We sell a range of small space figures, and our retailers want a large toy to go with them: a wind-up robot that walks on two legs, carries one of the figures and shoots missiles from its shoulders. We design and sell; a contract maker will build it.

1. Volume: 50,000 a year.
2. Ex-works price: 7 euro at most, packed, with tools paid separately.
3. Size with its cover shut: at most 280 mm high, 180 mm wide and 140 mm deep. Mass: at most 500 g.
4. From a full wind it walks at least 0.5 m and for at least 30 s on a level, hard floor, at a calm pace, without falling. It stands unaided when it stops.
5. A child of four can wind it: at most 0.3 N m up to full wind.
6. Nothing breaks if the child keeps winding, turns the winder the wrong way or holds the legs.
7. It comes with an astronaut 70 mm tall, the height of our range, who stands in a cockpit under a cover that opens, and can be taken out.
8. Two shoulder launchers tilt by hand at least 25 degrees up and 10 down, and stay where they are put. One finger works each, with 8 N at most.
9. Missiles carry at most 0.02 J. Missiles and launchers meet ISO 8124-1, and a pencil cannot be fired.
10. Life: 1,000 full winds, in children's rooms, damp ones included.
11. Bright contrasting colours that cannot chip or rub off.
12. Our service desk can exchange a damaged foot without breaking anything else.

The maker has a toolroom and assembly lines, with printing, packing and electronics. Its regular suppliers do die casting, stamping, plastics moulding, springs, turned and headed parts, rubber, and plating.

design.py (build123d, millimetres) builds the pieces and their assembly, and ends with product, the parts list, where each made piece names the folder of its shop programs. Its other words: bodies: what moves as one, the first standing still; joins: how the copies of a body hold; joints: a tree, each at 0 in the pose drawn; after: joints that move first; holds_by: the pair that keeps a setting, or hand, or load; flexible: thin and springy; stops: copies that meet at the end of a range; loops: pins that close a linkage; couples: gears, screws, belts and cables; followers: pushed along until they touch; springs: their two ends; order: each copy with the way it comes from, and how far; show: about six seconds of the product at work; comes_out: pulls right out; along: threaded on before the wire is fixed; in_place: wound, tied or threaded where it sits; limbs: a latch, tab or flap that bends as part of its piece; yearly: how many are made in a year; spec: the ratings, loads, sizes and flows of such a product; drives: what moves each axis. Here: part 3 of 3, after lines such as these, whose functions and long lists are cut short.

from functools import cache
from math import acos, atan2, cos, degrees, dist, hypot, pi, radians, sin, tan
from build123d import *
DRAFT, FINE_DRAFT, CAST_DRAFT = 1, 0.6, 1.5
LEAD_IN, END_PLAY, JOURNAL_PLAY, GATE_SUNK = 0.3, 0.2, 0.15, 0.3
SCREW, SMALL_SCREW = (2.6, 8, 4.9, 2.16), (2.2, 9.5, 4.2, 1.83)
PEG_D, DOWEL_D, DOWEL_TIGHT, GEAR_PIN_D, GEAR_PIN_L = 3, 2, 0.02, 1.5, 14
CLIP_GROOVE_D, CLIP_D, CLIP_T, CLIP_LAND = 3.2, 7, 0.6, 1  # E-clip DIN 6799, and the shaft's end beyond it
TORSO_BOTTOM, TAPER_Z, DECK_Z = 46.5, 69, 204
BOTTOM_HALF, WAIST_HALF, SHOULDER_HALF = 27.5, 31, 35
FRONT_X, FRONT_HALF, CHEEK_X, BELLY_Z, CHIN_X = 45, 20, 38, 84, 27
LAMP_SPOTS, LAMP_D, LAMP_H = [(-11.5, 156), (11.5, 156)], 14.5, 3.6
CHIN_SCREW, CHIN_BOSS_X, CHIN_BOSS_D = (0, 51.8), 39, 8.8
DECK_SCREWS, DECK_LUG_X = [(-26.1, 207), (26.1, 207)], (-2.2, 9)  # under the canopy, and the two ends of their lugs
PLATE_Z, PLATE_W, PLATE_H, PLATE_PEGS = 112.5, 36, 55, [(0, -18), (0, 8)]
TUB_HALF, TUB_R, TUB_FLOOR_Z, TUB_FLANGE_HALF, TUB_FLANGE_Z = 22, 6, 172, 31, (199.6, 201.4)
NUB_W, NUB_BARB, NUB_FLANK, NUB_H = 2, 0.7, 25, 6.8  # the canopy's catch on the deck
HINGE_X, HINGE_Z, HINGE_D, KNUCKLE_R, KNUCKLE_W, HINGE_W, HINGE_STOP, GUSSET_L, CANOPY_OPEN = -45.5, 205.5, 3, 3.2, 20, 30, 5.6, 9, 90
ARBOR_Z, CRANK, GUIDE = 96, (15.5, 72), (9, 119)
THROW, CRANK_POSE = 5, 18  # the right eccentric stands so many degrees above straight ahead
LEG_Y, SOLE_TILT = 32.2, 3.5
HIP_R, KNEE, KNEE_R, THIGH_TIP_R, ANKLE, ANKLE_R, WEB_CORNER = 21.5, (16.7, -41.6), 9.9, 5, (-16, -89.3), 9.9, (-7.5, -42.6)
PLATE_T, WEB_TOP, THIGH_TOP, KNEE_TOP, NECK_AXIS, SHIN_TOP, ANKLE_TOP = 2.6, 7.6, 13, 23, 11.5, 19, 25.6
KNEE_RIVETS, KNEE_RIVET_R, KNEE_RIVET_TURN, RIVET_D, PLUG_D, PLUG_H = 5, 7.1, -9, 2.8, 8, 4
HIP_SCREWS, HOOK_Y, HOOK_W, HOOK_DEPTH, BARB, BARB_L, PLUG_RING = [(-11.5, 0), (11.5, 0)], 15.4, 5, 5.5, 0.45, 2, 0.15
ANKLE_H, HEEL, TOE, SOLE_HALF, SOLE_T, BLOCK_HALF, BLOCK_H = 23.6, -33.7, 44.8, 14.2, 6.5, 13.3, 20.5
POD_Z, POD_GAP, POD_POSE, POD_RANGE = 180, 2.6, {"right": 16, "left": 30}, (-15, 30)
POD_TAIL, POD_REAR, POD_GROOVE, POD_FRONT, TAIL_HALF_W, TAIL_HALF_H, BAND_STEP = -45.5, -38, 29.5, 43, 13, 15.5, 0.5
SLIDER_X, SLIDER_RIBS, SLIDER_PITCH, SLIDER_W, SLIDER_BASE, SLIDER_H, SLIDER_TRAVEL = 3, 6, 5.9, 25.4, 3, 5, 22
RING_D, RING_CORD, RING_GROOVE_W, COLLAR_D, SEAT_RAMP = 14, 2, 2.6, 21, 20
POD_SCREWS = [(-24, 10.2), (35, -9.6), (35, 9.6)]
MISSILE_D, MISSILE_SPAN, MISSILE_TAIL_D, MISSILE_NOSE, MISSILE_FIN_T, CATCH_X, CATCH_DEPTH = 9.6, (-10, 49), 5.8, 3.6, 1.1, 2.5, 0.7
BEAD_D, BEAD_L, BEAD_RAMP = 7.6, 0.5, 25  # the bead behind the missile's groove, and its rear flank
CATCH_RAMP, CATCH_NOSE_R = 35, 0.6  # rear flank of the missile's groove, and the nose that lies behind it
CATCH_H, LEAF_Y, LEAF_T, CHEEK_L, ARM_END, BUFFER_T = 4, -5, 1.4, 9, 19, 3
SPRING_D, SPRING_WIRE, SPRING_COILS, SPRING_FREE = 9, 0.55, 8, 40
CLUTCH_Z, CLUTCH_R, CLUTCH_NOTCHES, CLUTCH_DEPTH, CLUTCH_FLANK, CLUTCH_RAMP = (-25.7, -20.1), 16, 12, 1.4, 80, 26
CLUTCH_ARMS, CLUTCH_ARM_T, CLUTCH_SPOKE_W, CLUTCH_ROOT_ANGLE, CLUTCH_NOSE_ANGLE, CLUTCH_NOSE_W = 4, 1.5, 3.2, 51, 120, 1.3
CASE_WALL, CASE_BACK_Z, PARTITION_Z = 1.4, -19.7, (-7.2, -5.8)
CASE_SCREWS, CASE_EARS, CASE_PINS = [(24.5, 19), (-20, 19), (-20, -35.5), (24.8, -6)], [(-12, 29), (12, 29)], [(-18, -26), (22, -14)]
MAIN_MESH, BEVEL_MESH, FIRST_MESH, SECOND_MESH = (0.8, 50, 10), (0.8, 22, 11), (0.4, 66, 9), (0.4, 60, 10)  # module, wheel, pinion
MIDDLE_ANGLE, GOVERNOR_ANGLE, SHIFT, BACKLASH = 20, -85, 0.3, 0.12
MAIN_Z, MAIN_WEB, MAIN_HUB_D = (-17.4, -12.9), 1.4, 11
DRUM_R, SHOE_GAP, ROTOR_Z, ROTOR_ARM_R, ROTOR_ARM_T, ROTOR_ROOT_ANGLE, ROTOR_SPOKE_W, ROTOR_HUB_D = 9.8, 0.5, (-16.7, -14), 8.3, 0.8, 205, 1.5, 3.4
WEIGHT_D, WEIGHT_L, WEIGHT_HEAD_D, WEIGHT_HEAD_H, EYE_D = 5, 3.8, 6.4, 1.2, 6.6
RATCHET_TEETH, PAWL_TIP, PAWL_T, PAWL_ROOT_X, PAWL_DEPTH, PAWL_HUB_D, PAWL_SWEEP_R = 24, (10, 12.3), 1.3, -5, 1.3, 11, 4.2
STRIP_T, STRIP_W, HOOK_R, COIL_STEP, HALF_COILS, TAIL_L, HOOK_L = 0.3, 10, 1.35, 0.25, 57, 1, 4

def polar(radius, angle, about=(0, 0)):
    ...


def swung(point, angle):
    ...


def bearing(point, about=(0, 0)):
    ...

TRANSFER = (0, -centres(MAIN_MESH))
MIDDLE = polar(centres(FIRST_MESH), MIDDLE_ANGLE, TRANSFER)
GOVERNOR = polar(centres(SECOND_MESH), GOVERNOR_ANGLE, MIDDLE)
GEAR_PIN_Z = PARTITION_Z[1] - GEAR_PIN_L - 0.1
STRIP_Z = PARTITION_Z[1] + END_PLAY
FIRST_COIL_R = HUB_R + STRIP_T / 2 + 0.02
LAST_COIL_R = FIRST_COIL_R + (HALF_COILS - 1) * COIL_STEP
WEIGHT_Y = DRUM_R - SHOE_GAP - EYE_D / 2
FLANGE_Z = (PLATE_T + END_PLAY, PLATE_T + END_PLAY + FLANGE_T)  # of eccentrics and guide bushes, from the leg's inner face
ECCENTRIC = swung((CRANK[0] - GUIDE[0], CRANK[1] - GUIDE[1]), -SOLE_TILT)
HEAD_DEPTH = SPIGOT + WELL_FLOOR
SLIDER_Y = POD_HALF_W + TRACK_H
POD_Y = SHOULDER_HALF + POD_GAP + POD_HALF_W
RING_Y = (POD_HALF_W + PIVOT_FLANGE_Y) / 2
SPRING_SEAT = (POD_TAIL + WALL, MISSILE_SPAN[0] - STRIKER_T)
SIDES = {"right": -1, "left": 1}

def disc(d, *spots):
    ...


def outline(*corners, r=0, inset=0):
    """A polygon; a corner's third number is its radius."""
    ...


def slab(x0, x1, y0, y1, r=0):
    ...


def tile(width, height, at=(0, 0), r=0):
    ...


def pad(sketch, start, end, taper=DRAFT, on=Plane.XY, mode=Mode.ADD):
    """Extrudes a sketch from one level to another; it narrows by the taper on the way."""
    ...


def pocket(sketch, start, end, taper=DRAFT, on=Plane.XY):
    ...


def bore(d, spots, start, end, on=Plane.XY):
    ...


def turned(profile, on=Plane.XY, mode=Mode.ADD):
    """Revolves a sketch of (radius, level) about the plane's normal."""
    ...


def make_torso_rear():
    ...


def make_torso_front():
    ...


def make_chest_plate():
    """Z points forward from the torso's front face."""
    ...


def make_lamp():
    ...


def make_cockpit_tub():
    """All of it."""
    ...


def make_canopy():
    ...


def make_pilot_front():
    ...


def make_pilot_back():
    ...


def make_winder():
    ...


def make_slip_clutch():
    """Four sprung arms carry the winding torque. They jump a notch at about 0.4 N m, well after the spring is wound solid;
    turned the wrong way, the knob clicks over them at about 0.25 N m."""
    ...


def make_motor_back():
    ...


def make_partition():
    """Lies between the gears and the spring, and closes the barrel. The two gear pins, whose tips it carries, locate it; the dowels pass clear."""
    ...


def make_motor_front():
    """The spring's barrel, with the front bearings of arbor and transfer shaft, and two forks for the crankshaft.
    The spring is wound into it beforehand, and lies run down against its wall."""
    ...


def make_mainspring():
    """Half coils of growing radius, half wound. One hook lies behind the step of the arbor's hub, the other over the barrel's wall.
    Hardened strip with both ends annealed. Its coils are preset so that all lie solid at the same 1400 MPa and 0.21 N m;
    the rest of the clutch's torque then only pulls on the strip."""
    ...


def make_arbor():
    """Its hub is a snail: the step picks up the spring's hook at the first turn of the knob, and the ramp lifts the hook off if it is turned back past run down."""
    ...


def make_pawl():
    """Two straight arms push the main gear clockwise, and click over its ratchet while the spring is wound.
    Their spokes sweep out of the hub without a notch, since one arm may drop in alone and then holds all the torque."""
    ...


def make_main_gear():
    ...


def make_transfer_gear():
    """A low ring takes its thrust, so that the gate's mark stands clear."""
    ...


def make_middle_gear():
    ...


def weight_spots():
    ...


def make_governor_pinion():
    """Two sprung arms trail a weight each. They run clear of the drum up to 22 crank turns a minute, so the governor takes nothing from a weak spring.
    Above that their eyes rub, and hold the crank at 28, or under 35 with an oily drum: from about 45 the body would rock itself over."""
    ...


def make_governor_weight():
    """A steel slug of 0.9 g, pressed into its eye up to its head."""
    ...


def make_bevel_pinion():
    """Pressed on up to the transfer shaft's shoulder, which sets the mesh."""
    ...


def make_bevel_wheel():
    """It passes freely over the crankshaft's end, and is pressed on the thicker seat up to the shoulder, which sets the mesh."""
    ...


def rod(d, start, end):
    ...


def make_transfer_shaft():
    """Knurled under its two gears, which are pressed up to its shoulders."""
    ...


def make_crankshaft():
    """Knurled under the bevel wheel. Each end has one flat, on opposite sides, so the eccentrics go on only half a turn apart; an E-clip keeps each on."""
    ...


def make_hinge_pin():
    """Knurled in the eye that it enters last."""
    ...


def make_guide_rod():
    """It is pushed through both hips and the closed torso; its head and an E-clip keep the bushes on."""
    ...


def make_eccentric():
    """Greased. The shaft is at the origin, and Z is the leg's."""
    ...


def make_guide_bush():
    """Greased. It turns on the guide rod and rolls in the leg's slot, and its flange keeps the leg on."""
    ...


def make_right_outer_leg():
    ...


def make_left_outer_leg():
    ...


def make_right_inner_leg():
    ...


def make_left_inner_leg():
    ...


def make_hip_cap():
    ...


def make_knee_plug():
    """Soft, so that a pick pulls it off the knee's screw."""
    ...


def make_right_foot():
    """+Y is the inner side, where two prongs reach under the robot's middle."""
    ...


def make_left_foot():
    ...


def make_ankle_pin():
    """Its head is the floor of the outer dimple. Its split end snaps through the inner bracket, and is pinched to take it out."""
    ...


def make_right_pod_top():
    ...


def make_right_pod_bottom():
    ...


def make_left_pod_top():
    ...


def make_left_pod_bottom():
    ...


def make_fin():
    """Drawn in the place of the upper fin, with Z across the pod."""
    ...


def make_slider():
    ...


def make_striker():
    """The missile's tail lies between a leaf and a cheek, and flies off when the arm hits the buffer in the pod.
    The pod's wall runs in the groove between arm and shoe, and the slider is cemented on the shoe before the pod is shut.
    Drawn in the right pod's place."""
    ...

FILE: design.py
def make_launcher_spring():
    """It pushes with 1.7 N at rest and 5.9 N drawn back."""
    with BuildPart() as spring:
        pad(disc(SPRING_D), 0, SPRING_SEAT[1] - SPRING_SEAT[0], 0)
        bore(SPRING_D - 2 * SPRING_WIRE, [(0, 0)], 0, SPRING_SEAT[1] - SPRING_SEAT[0])
    return spring.part


def make_missile():
    """Along X, as it lies in the pod: a blunt head on a cross-shaped shank, with a groove for the nose of the striker's leaf.
    The nose rides over a short bead only, and the slim tail passes it freely"""
    tail, tip = MISSILE_SPAN
    radius, tail_r, bead_r, head_x = MISSILE_D / 2, MISSILE_TAIL_D / 2, BEAD_D / 2, tip - MISSILE_NOSE
    floor, run = bead_r - CATCH_DEPTH, 1 / tan(radians(CATCH_RAMP))
    foot_x = CATCH_X - CATCH_NOSE_R * tan(radians(CATCH_RAMP / 2))
    crest_x = foot_x - CATCH_DEPTH * run
    bead = [(tail_r, crest_x - BEAD_L - (bead_r - tail_r) / tan(radians(BEAD_RAMP))), (bead_r, crest_x - BEAD_L), (bead_r, crest_x)]
    shank = outline((0, tail), (tail_r - LEAD_IN, tail), (tail_r, tail + 2 * LEAD_IN), *bead, (floor, foot_x), (floor, foot_x + 1.2),
                    (radius - 0.05, foot_x + 1.2 + (radius - floor) * run), (radius - 0.05, head_x + 0.3), (0, head_x + 0.3))
    with BuildPart() as missile:
        for way in (-1, 1):
            pad(slab(tail - 1, tip, -MISSILE_FIN_T / 2, MISSILE_FIN_T / 2), 0, way * MISSILE_D, FINE_DRAFT)
        pad(slab(tail - 1, tip, -MISSILE_D, MISSILE_D), -MISSILE_FIN_T / 2, MISSILE_FIN_T / 2, 0)
        turned(shank, Plane.YZ, Mode.INTERSECT)
        with BuildSketch(mode=Mode.PRIVATE) as head:
            with BuildLine():
                back = Polyline((0, tip), (0, head_x - 0.2), (radius - LEAD_IN, head_x), (radius, head_x + LEAD_IN), (radius, head_x + 0.9))
                TangentArc(back @ 0, back @ 1, tangent=(1, 0))
            make_face()
        turned(head.sketch, Plane.YZ)
    return missile.part


# ---- Bought parts

def make_screw(d, length, head_d, head_h):
    with BuildPart() as screw:
        turned(outline((0, -length), (d / 10, -length), (d / 2, 0.8 * d - length), (d / 2, 0), (head_d / 2, 0), (head_d / 2, 0.58 * head_h), (head_d / 3, head_h), (0, head_h)))
        for angle in (0, 90):
            pocket(Rot(Z=angle) * tile(d, d / 4), head_h, head_h / 3, 0)
    return screw.part


def make_gear_pin():
    return rod(GEAR_PIN_D, 0, GEAR_PIN_L)


def make_clip():
    """It opens toward +X."""
    with BuildPart() as clip:
        pad(disc(CLIP_D) - disc(CLIP_GROOVE_D), 0, CLIP_T, 0)
        pocket(slab(0, CLIP_D, -0.47 * CLIP_GROOVE_D, 0.47 * CLIP_GROOVE_D), 0, CLIP_T, 0)
    return clip.part


def make_friction_ring():
    """Greased."""
    with BuildPart() as ring:
        Torus((RING_D + RING_CORD) / 2, RING_CORD / 2)
    return ring.part


# ---- Places in the product

MOTOR = Plane((0, 0, ARBOR_Z), x_dir=(0, 1, 0), z_dir=(1, 0, 0)).location
OVER = Rot(0, 180, 0)


def eccentric_at(side):
    return polar(THROW, CRANK_POSE + (180 if side > 0 else 0), CRANK)


def leg_place(side):
    """The leg hangs on its eccentric, and its slot lies on the guide rod."""
    centre = eccentric_at(side)
    swing = bearing(centre, GUIDE) - bearing(ECCENTRIC)
    x, z = swung(ECCENTRIC, swing)
    return Pos(centre[0] - x, side * LEG_Y, centre[1] - z) * Plane.XZ.location * Rot(Z=swing)


def on_leg(side, spot, level):
    """A place on a leg, with Z pointing outward."""
    return leg_place(side) * Pos(*spot, -side * level) * (OVER if side > 0 else Location())


def on_shaft(side, centre, angle=0):
    return Pos(centre[0], side * LEG_Y, centre[1]) * Plane.XZ.location * Rot(Z=angle) * (OVER if side > 0 else Location())


def foot_place(side):
    return on_leg(side, ANKLE, ANKLE_TOP / 2) * (OVER if side > 0 else Location()) * Rot(X=-90) * Pos(Z=-ANKLE_H)


def pod_place(name):
    return Location((0, SIDES[name] * POD_Y, POD_Z), (0, -POD_POSE[name], 0))


def in_pod(name):
    """Where the pieces that both pods share lie: they are turned over in the left one."""
    return pod_place(name) * Rot(X=180 if name == "left" else 0)


def meshed(driver_angle, mesh, line):
    """The angle at which a pinion's gap meets its wheel's tooth on the line of centres."""
    return line + 180 + 180 / mesh[2] - (driver_angle - line) * mesh[1] / mesh[2]


def on_torso(x, spot, facing=1):
    return Plane((x, *spot), x_dir=(0, 1, 0), z_dir=(facing, 0, 0)).location


TRANSFER_TURN = meshed(0, MAIN_MESH, -90)
MIDDLE_TURN = meshed(TRANSFER_TURN, FIRST_MESH, MIDDLE_ANGLE)
GOVERNOR_TURN = meshed(MIDDLE_TURN, SECOND_MESH, GOVERNOR_ANGLE)
APEX = (CRANK[0], 0, CRANK[1])
ROTOR = MOTOR * Location((*GOVERNOR, 0), GOVERNOR_TURN)
CLIPS = [on_shaft(side, centre, angle) * Pos(Z=FLANGE_Z[1]) for side, centre, angle in ((-1, CRANK, CRANK_POSE), (1, CRANK, CRANK_POSE), (1, GUIDE, 90))]

if __name__ == "__main__":
    screw, small_screw = make_screw(*SCREW), make_screw(*SMALL_SCREW)
    lamp, gear_pin, weight, eccentric, guide_bush, clip = make_lamp(), make_gear_pin(), make_governor_weight(), make_eccentric(), make_guide_bush(), make_clip()
    hip_cap, knee_plug, ankle_pin = make_hip_cap(), make_knee_plug(), make_ankle_pin()
    fin, slider, striker, spring, missile, ring = make_fin(), make_slider(), make_striker(), make_launcher_spring(), make_missile(), make_friction_ring()
    assembly = Compound(children=[
        Location() * make_torso_rear(),  # Torso rear-1
        Location() * make_torso_front(),  # Torso front-1
        on_torso(FRONT_X, (0, PLATE_Z)) * make_chest_plate(),  # Chest plate-1
        *[on_torso(FRONT_X, spot) * lamp for spot in LAMP_SPOTS],  # Lamp
        Location() * make_cockpit_tub(),  # Cockpit tub-1
        Location() * make_canopy(),  # Canopy-1
        Pos(HINGE_X, HINGE_W / 2, HINGE_Z) * Rot(X=90) * make_hinge_pin(),  # Hinge pin-1
        Pos(Z=TUB_FLOOR_Z) * make_pilot_front(),  # Pilot front-1
        Pos(Z=TUB_FLOOR_Z) * make_pilot_back(),  # Pilot back-1
        MOTOR * make_winder(),  # Winder-1
        MOTOR * make_slip_clutch(),  # Slip clutch-1
        MOTOR * make_motor_back(),  # Motor back-1
        MOTOR * make_partition(),  # Partition-1
        MOTOR * make_motor_front(),  # Motor front-1
        MOTOR * make_mainspring(),  # Mainspring-1
        MOTOR * make_arbor(),  # Arbor-1
        MOTOR * make_pawl(),  # Pawl-1
        MOTOR * make_main_gear(),  # Main gear-1
        MOTOR * Location((*TRANSFER, 0), TRANSFER_TURN) * make_transfer_gear(),  # Transfer gear-1
        MOTOR * Pos(*TRANSFER) * make_transfer_shaft(),  # Transfer shaft-1
        MOTOR * Location((*MIDDLE, 0), MIDDLE_TURN) * make_middle_gear(),  # Middle gear-1
        *[MOTOR * Pos(*spot, GEAR_PIN_Z) * gear_pin for spot in (MIDDLE, GOVERNOR)],  # Gear pin
        ROTOR * make_governor_pinion(),  # Governor pinion-1
        *[ROTOR * Pos(*spot, ROTOR_Z[1]) * weight for spot in weight_spots()],  # Governor weight
        Plane(APEX, x_dir=(0, 1, 0), z_dir=(-1, 0, 0)).location * make_bevel_pinion(),  # Bevel pinion-1
        Plane(APEX, x_dir=(-1, 0, 0), z_dir=(0, 1, 0)).location * Rot(Z=180 / BEVEL_MESH[1]) * make_bevel_wheel(),  # Bevel wheel-1
        Pos(APEX) * Plane.XZ.location * Rot(Z=CRANK_POSE) * make_crankshaft(),  # Crankshaft-1
        *[on_shaft(side, CRANK, CRANK_POSE) * eccentric for side in SIDES.values()],  # Eccentric
        Pos(GUIDE[0], 0, GUIDE[1]) * Plane.XZ.location * make_guide_rod(),  # Guide rod-1
        *[on_shaft(side, GUIDE) * guide_bush for side in SIDES.values()],  # Guide bush
        *[place * clip for place in CLIPS],  # Clip
        leg_place(-1) * make_right_inner_leg(),  # Right inner leg-1
        leg_place(-1) * make_right_outer_leg(),  # Right outer leg-1
        foot_place(-1) * make_right_foot(),  # Right foot-1
        leg_place(1) * make_left_inner_leg(),  # Left inner leg-1

        leg_place(1) * make_left_outer_leg(),  # Left outer leg-1
        foot_place(1) * make_left_foot(),  # Left foot-1
        *[on_leg(side, (0, 0), THIGH_TOP) * hip_cap for side in SIDES.values()],  # Hip cap
        *[on_leg(side, KNEE, KNEE_TOP - PLUG_H) * knee_plug for side in SIDES.values()],  # Knee plug
        *[on_leg(side, ANKLE, ANKLE_TOP / 2) * ankle_pin for side in SIDES.values()],  # Ankle pin
        pod_place("right") * make_right_pod_top(),  # Right pod top-1
        pod_place("right") * make_right_pod_bottom(),  # Right pod bottom-1
        pod_place("left") * make_left_pod_top(),  # Left pod top-1
        pod_place("left") * make_left_pod_bottom(),  # Left pod bottom-1
        *[pod_place(name) * Rot(X=turn) * fin for name in SIDES for turn in (90, -90)],  # Fin
        *[in_pod(name) * Pos(SLIDER_X, -SLIDER_Y) * Plane.XZ.location * slider for name in SIDES],  # Slider
        *[in_pod(name) * striker for name in SIDES],  # Striker
        *[in_pod(name) * Pos(X=SPRING_SEAT[0]) * Plane.YZ.location * spring for name in SIDES],  # Launcher spring
        *[in_pod(name) * missile for name in SIDES],  # Missile
        *[Pos(0, side * (POD_Y - RING_Y), POD_Z) * Plane.XZ.location * ring for side in SIDES.values()],  # Friction ring
        *[MOTOR * Pos(*spot, PARTITION_Z[1] + CASE_WALL) * small_screw for spot in CASE_SCREWS],  # Case screw
        *[MOTOR * Pos(*spot, PARTITION_Z[1]) * screw for spot in CASE_EARS],  # Motor screw
        *[on_torso(-HEAD_DEPTH, spot, -1) * screw for spot in LAMP_SPOTS],  # Torso screw
        on_torso(HEAD_DEPTH, CHIN_SCREW) * screw,  # Torso screw-3
        on_torso(DECK_LUG_X[0], DECK_SCREWS[0], -1) * screw,  # Torso screw-4
        on_torso(DECK_LUG_X[0], DECK_SCREWS[1], -1) * screw,  # Torso screw-5
        *[on_leg(side, spot, THIGH_TOP) * screw for side in SIDES.values() for spot in (*HIP_SCREWS, KNEE)],  # Leg screw
        *[pod_place(name) * Pos(x, -SIDES[name] * y, -HEAD_DEPTH) * OVER * screw for name in SIDES for x, y in POD_SCREWS],  # Pod screw
    ])


# ---- The product

WHITE, BLUE, ORANGE, NATURAL, GREY = "#dedcd9 plastic", "#2f4b8f plastic", "#f5391a plastic", "#f1eee2 plastic", "#8d9095 plastic"
X, Y, Z, BACKWARD = (1, 0, 0), (0, 1, 0), (0, 0, 1), (-1, 0, 0)


def made(material, finish, *names):
    return {name: {"folder": name.lower().replace(" ", "_"), "material": material, "finish": finish} for name in names}


def point(place, *spot):
    return [round(v, 4) for v in (place * Pos(*spot)).position]


def way(place, *direction):
    return [round(a - b, 6) for a, b in zip((place * Pos(*direction)).position, place.position)]


def copies(name, *numbers):
    return [f"{name}-{number}" for number in numbers]


def put(names, direction=None, travel=0):
    step = {"put": [name if name[-1].isdigit() or name[0] == "@" else f"{name}-1" for name in ([names] if isinstance(names, str) else names)]}
    return {**step, "from": list(direction), "travel": travel} if direction else step


def turning(name, on, spot):
    return {"name": name, "type": "hinge", "on": on, "moves": name, "at": point(MOTOR, *spot, MAIN_Z[1]), "axis": X}


def arm(name, piece, turn, root, tip, levels, bend):
    """A sprung arm that runs along X from its root, on the piece's one side or, turned, on the other."""
    corners = [swung(corner, turn) for corner in (root, tip)]
    box = [[pick(c[0] for c in corners), pick(c[1] for c in corners), level] for pick, level in zip((min, max), levels)]
    return {"name": name, "of": piece, "box": box, "at": point(MOTOR, *swung((root[0], root[1] + 0.8), turn), sum(levels) / 2),
            "axis": BACKWARD if tip[0] > root[0] else X, "range": [0, bend]}


def curved_arm(name, piece, place, turn, root, corners, levels, bend):
    """A sprung arm that lies between two corners and bends about its root; all turned by a quarter or half turn for its neighbours."""
    corners = [swung(corner, turn) for corner in corners]
    box = [[pick(c[0] for c in corners), pick(c[1] for c in corners), level] for pick, level in zip((min, max), levels)]
    return {"name": name, "of": piece, "box": box, "at": point(place, *swung(root, turn), sum(levels) / 2), "axis": X, "range": [0, bend]}


def pod_steps(name, n):
    place, title = pod_place(name), name.title()
    up, out = way(place, 0, 0, 1), (0, SIDES[name], 0)
    return [put(f"{title} pod bottom"),
            {"group": f"{name} striker", "steps": [put(f"Striker-{n}"), put(f"Slider-{n}", out, 10), put(f"Launcher spring-{n}", way(place, -1, 0, 0), 10)]}, put(f"@{name} striker", up, 30),
            put(f"{title} pod top", up, 30), put(copies("Pod screw", *range(3 * n - 2, 3 * n + 1)), way(place, 0, 0, -1), 40),
            put(f"Fin-{2 * n - 1}", up, 15), put(f"Fin-{2 * n}", way(place, 0, 0, -1), 15),
            {"put": [f"Friction ring-{n}"], "in_place": "opened"}]  # the ring stays whole, and is stretched over the pivot's flange


def leg_steps(name, n):
    out, title = (0, SIDES[name], 0), name.title()
    return [put(f"{title} outer leg", out, 25),
            put(copies("Leg screw", *range(3 * n - 2, 3 * n + 1)), out, 25), put([f"Hip cap-{n}", f"Knee plug-{n}"], out, 15),
            put(f"{title} foot", way(foot_place(SIDES[name]), 0, 0, -1), 20), put(f"Ankle pin-{n}", out, 35)]


PAIRS = [(name, name.title(), n) for n, name in enumerate(SIDES, 1)]
HINGE = (HINGE_X, 0, HINGE_Z)
MISSILE_OUT = POD_FRONT - MISSILE_SPAN[0] + 2

product = {
    "name": "Wind-up walking space mech",
    "yearly": 50000,
    "pieces": {
        **made("ABS", WHITE, "Torso rear", "Torso front", "Winder", "Right pod top", "Right pod bottom", "Left pod top", "Left pod bottom", "Fin", "Pilot front", "Pilot back"),
        **made("ABS", BLUE, "Canopy", "Chest plate", "Right inner leg", "Right outer leg", "Right foot", "Left inner leg", "Left outer leg", "Left foot", "Hip cap"),
        **made("TPE", BLUE, "Knee plug"),
        **made("acetal (POM)", BLUE, "Ankle pin"),
        **made("ABS", ORANGE, "Slider", "Lamp", "Striker"),
        **made("PP", ORANGE, "Missile"),
        **made("ABS", GREY, "Cockpit tub"),
        **made("acetal (POM)", GREY, "Motor front", "Partition", "Motor back"),
        **made("acetal (POM)", NATURAL, "Slip clutch", "Pawl", "Transfer gear", "Governor pinion", "Bevel pinion", "Eccentric", "Guide bush"),
        **made("PA6", NATURAL, "Main gear", "Middle gear", "Bevel wheel"),
        **made("zinc", "zinc", "Arbor"),
        **made("cold-heading steel C10C", "nickel", "Transfer shaft", "Crankshaft", "Guide rod", "Hinge pin", "Governor weight"),
        **made("spring steel", "spring steel", "Launcher spring"),
        "Mainspring": {"folder": "mainspring", "material": "spring steel", "finish": "spring steel", "flexible": True},
        "Gear pin": {"bought": f"ISO2338 {GEAR_PIN_D}x{GEAR_PIN_L}"},
        "Clip": {"bought": f"DIN6799 {CLIP_GROOVE_D}"},
        "Friction ring": {"bought": f"ORING {RING_D}x{RING_CORD}", "material": "rubber NBR"},
        "Case screw": {"bought": "TAPPING {}x{}".format(*SMALL_SCREW)},
        **{name: {"bought": "TAPPING {}x{}".format(*SCREW)} for name in ("Motor screw", "Torso screw", "Leg screw", "Pod screw")},
    },
    "bodies": {
        "torso": ["Torso rear-1", "Torso front-1"],
        "main gear": ["Main gear-1"],
        "arbor": ["Arbor-1", "Pawl-1", "Slip clutch-1"],
        "winder": ["Winder-1"],
        "transfer": ["Transfer shaft-1", "Transfer gear-1", "Bevel pinion-1"],
        "middle gear": ["Middle gear-1"],
        "governor": ["Governor pinion-1", *copies("Governor weight", 1, 2)],
        "crank": ["Crankshaft-1", "Bevel wheel-1", *copies("Eccentric", 1, 2), *copies("Clip", 1, 2)],
        "canopy": ["Canopy-1"],
        "pilot": ["Pilot front-1", "Pilot back-1"],
        **{f"{name} leg": [f"{title} inner leg-1", f"{title} outer leg-1", f"{title} foot-1", f"Hip cap-{n}", f"Knee plug-{n}", f"Ankle pin-{n}", *copies("Leg screw", 3 * n - 2, 3 * n - 1, 3 * n)] for name, title, n in PAIRS},
        **{f"{name} pod": [f"{title} pod top-1", f"{title} pod bottom-1", f"Friction ring-{n}", *copies("Fin", 2 * n - 1, 2 * n), *copies("Pod screw", 3 * n - 2, 3 * n - 1, 3 * n)] for name, title, n in PAIRS},
        **{f"{name} slider": [f"Striker-{n}", f"Slider-{n}", f"Launcher spring-{n}"] for name, title, n in PAIRS},
        **{f"{name} missile": [f"Missile-{n}"] for name, title, n in PAIRS},
    },
    "joins": [
        ["Chest plate-1", "Torso front-1", "glue"], ["Lamp-1", "Torso front-1", "glue"], ["Lamp-2", "Torso front-1", "glue"],
        ["Hinge pin-1", "Cockpit tub-1", "press"], ["Pilot front-1", "Pilot back-1", "glue"],
        ["Slip clutch-1", "Arbor-1", "press"],
        ["Transfer gear-1", "Transfer shaft-1", "press"], ["Bevel pinion-1", "Transfer shaft-1", "press"], ["Bevel wheel-1", "Crankshaft-1", "press"],
        *[join for n in (1, 2) for join in ([f"Gear pin-{n}", "Motor back-1", "press"], [f"Governor weight-{n}", "Governor pinion-1", "press"])],
        *[join for name, title, n in PAIRS for join in (
            [f"Eccentric-{n}", "Crankshaft-1", "press"],
            [f"Hip cap-{n}", f"{title} outer leg-1", "snap"], [f"Knee plug-{n}", f"{title} outer leg-1", "press"],
            [f"Ankle pin-{n}", f"{title} foot-1", "snap"], [f"Slider-{n}", f"Striker-{n}", "glue"],
            [f"Fin-{2 * n - 1}", f"{title} pod top-1", "glue"], [f"Fin-{2 * n}", f"{title} pod bottom-1", "glue"])],
    ],
    "joints": [
        turning("main gear", "torso", (0, 0)), turning("arbor", "main gear", (0, 0)),
        {**turning("winder", "arbor", (0, 0)), "holds_by": ["Slip clutch-1", "Winder-1"]},
        turning("transfer", "torso", TRANSFER), turning("middle gear", "torso", MIDDLE), turning("governor", "torso", GOVERNOR),
        {"name": "crank", "type": "hinge", "on": "torso", "moves": "crank", "at": APEX, "axis": Y},
        {"name": "canopy", "type": "hinge", "on": "torso", "moves": "canopy", "at": HINGE, "axis": (0, -1, 0), "range": [0, CANOPY_OPEN], "holds_by": ["Canopy-1", "Torso front-1"]},
        {"name": "pilot", "type": "slide", "on": "torso", "moves": "pilot", "at": (0, 0, TUB_FLOOR_Z), "axis": Z, "range": [0, DECK_Z - TUB_FLOOR_Z],
         "comes_out": True, "after": {"canopy": CANOPY_OPEN}, "holds_by": "hand"},
        *[joint for name, title, n in PAIRS for joint in (
            {"name": f"{name} leg", "type": "hinge", "on": "crank", "moves": f"{name} leg", "at": point(on_leg(SIDES[name], ECCENTRIC, PLATE_T / 2)), "axis": Y},
            {"name": f"{name} pod", "type": "hinge", "on": "torso", "moves": f"{name} pod", "at": (0, SIDES[name] * SHOULDER_HALF, POD_Z), "axis": (0, -1, 0),
             "range": [end - POD_POSE[name] for end in POD_RANGE], "holds_by": [f"Friction ring-{n}", "Torso front-1"]},
            {"name": f"{name} slider", "type": "slide", "on": f"{name} pod", "moves": f"{name} slider", "at": point(pod_place(name), MISSILE_SPAN[0], 0, 0), "axis": way(pod_place(name), -1, 0, 0), "range": [0, SLIDER_TRAVEL]},
            {"name": f"{name} missile", "type": "slide", "on": f"{name} slider", "moves": f"{name} missile", "at": point(pod_place(name)), "axis": way(pod_place(name), 1, 0, 0),
             "range": [0, MISSILE_OUT], "comes_out": True, "holds_by": [f"Striker-{n}", f"Missile-{n}"]})],
    ],
    "loops": [{"type": "slot", "between": [f"{name} leg", "torso"], "at": point(on_shaft(side, GUIDE), 0, 0, PLATE_T / 2), "axis": Y, "along": way(leg_place(side), *polar(1, bearing(ECCENTRIC)), 0)} for name, side in SIDES.items()],
    "couples": [
        {"follows": "transfer", "drive": "main gear", "ratio": -MAIN_MESH[1] / MAIN_MESH[2], "between": ["Transfer gear-1", "Main gear-1"]},
        {"follows": "crank", "drive": "transfer", "ratio": BEVEL_MESH[2] / BEVEL_MESH[1], "between": ["Bevel wheel-1", "Bevel pinion-1"]},
        {"follows": "middle gear", "drive": "transfer", "ratio": -FIRST_MESH[1] / FIRST_MESH[2], "between": ["Middle gear-1", "Transfer gear-1"]},
        {"follows": "governor", "drive": "middle gear", "ratio": -SECOND_MESH[1] / SECOND_MESH[2], "between": ["Governor pinion-1", "Middle gear-1"]},
    ],
    "stops": [
        {"joint": "canopy", "at": 0, "between": ["Canopy-1", "Torso front-1"]}, {"joint": "canopy", "at": CANOPY_OPEN, "between": ["Canopy-1", "Cockpit tub-1"]},
        {"joint": "pilot", "at": 0, "between": ["Pilot back-1", "Cockpit tub-1"]},
        *[stop for name, title, n in PAIRS for stop in (
            {"joint": f"{name} pod", "at": POD_RANGE[0] - POD_POSE[name], "between": [f"{title} pod bottom-1", "Torso front-1"]},
            {"joint": f"{name} pod", "at": POD_RANGE[1] - POD_POSE[name], "between": [f"{title} pod top-1", "Torso front-1"]},
            {"joint": f"{name} missile", "at": 0, "between": [f"Missile-{n}", f"Striker-{n}"]},
            *[{"joint": f"{name} slider", "at": end, "between": [f"Striker-{n}", f"{title} pod top-1"]} for end in (0, SLIDER_TRAVEL)])],
    ],
    "limbs": [
        *[arm(f"pawl arm {n}", "Pawl-1", turn, (PAWL_ROOT_X + 0.9, PAWL_TIP[1] - PAWL_T - 0.2), (PAWL_TIP[0] + 1, PAWL_TIP[1] + 1), (MAIN_Z[0], MAIN_Z[1] + 1), 7) for n, turn in ((1, 0), (2, 180))],
        *[curved_arm(f"clutch arm {n + 1}", "Slip clutch-1", MOTOR, n * 360 / CLUTCH_ARMS, polar(CLUTCH_R - 1, CLUTCH_ROOT_ANGLE + 18), [(5.4, 10.6), (-10.5, CLUTCH_R + 2)],
                     (CLUTCH_Z[0] - 1, CLUTCH_Z[1] + 1), 7) for n in range(CLUTCH_ARMS)],
        *[{**curved_arm(f"governor arm {n + 1}", "Governor pinion-1", ROTOR, n * 180, polar(ROTOR_ARM_R, 162), [(-DRUM_R, WEIGHT_Y - EYE_D / 2 - 0.1), (EYE_D / 2 + 0.1, DRUM_R)],
                        (ROTOR_Z[0] - 1, ROTOR_Z[1] + 1), 4), "with": [f"Governor weight-{n + 1}"]} for n in range(2)],
        *[{"name": f"{name} catch", "of": f"Striker-{n}", "box": [[MISSILE_SPAN[0] + 0.7, LEAF_Y - 2 * LEAF_T, -CATCH_H], [CATCH_X + 2, -BEAD_D / 2 + 1.2, CATCH_H]],
           "at": point(in_pod(name), MISSILE_SPAN[0] + 0.7, LEAF_Y - LEAF_T / 2, 0), "axis": way(in_pod(name), 0, 0, -1), "range": [0, 4]} for name, title, n in PAIRS],
    ],
    "followers": [
        *[{"joint": f"pawl arm {n}", "between": [f"pawl arm {n}", "Main gear-1"], "toward": -1} for n in (1, 2)],
        *[{"joint": f"clutch arm {n}", "between": [f"clutch arm {n}", "Winder-1"], "toward": -1} for n in range(1, CLUTCH_ARMS + 1)],
        *[{"joint": f"{name} catch", "between": [f"{name} catch", f"Missile-{n}"], "toward": -1} for name, title, n in PAIRS],
    ],
    "springs": [
        {"copy": "Mainspring-1", "from": ["torso", point(MOTOR, -LAST_COIL_R - 2 * HOOK_R, -HOOK_L, STRIP_Z + STRIP_W / 2)], "to": ["arbor", point(MOTOR, FIRST_COIL_R - HOOK_R - TAIL_L, HOOK_R, STRIP_Z + STRIP_W / 2)]},
        *[{"copy": f"Launcher spring-{n}", "from": [f"{name} pod", point(pod_place(name), SPRING_SEAT[0], 0, 0)], "to": [f"{name} slider", point(pod_place(name), SPRING_SEAT[1], 0, 0)]} for name, title, n in PAIRS],
    ],
    "order": [
        put("Torso rear"), put("Winder", X, 60),
        {"group": "motor", "steps": [
            put("Motor back"), put([*copies("Gear pin", 1, 2), "Main gear"], X, 25), put("Pawl", X, 20),
            {"group": "governor", "steps": [put("Governor pinion"), put(copies("Governor weight", 1, 2), X, 12)]}, put("@governor", X, 25),
            {"group": "transfer", "steps": [put("Transfer shaft"), put("Transfer gear", BACKWARD, 16)]}, put("@transfer", X, 25),
            put("Middle gear", X, 25), put("Partition", X, 25), put("Arbor", X, 35),
            {"group": "barrel", "steps": [put("Motor front"), {"put": ["Mainspring-1"], "in_place": "wound"}]}, put("@barrel", X, 25),
            put(copies("Case screw", 1, 2, 3, 4), X, 30), put("Bevel pinion", X, 20), put("Slip clutch", BACKWARD, 15)]},
        put("@motor", X, 60), put(copies("Motor screw", 1, 2), X, 40),
        {"group": "crank", "steps": [put("Crankshaft"), put("Bevel wheel", Y, 40)]}, put("@crank", X, 20), put("Cockpit tub", X, 60),
        *[step for name, title, n in PAIRS for step in ({"group": f"{name} pod", "steps": pod_steps(name, n)}, put(f"@{name} pod", X, 110))],
        put("Torso front", X, 110), put(copies("Torso screw", 1, 2, 4, 5), BACKWARD, 60), put("Torso screw-3", X, 50), put(["Chest plate", "Lamp-1", "Lamp-2"], X, 15),
        # Both eccentrics are pressed on while the crankshaft's far end still lies open for the anvil
        *[step for name, title, n in PAIRS for step in (put(f"{title} inner leg", (0, SIDES[name], 0), 15), put(f"Eccentric-{n}", (0, SIDES[name], 0), 20))],
        {"group": "guide", "steps": [put("Guide rod"), put("Guide bush-1", Y, 80)]}, put("@guide", (0, -1, 0), 90), put("Guide bush-2", Y, 20),
        *[put(f"Clip-{n}", way(place, -1, 0, 0), 7) for n, place in enumerate(CLIPS, 1)],
        *[step for name, title, n in PAIRS for step in leg_steps(name, n)],
        {"group": "pilot", "steps": [put("Pilot back"), put("Pilot front", X, 10)]}, put("@pilot", Z, 50),
        {"put": ["Canopy-1"], "path": [(2 * NUB_BARB, 0, 0), (0, 0, 50)]}, put("Hinge pin", Y, HINGE_W + 2),
        *[put(f"Missile-{n}", way(pod_place(name), 1, 0, 0), 55) for name, title, n in PAIRS],
    ],
    "show": [
        {"move": {"canopy": CANOPY_OPEN, "right pod": -POD_POSE["right"], "left pod": -POD_POSE["left"]}, "seconds": 0.5},
        {"move": {"arbor": 300, "canopy": 0}, "seconds": 0.8},
        {"move": {"main gear": -300, "right pod": 0, "left pod": 0}, "seconds": 4.4, "steady": True},
        {"move": {"right slider": SLIDER_TRAVEL, "left slider": SLIDER_TRAVEL}, "seconds": 0.5},
        {"move": {"right slider": 0, "left slider": 0}, "seconds": 0.15, "steady": True},
        {"move": {"right missile": MISSILE_OUT, "left missile": MISSILE_OUT}, "seconds": 0.3, "steady": True},
    ],
    # Clockwork, with no cell, board or cable. Wound, the mainspring gives 0.21 N m, and 0.12 N m six and a half turns later. A step needs 0.08 N m,
    # so eight of its ten turns walk: 20 crank turns, 0.7 m in 45 s. Teeth, journals, eccentrics, slots and the torso's tongues get
    # silicone grease; the governor's drum and the clutch stay dry.
    "drives": [{"joint": "main gear", "by": ["Mainspring-1", "Main gear-1"], "rated": 0.12, "peak": 0.21, "speed": 70}],
    "spec": {"size": [None, None, 250], "grams": 400},
}
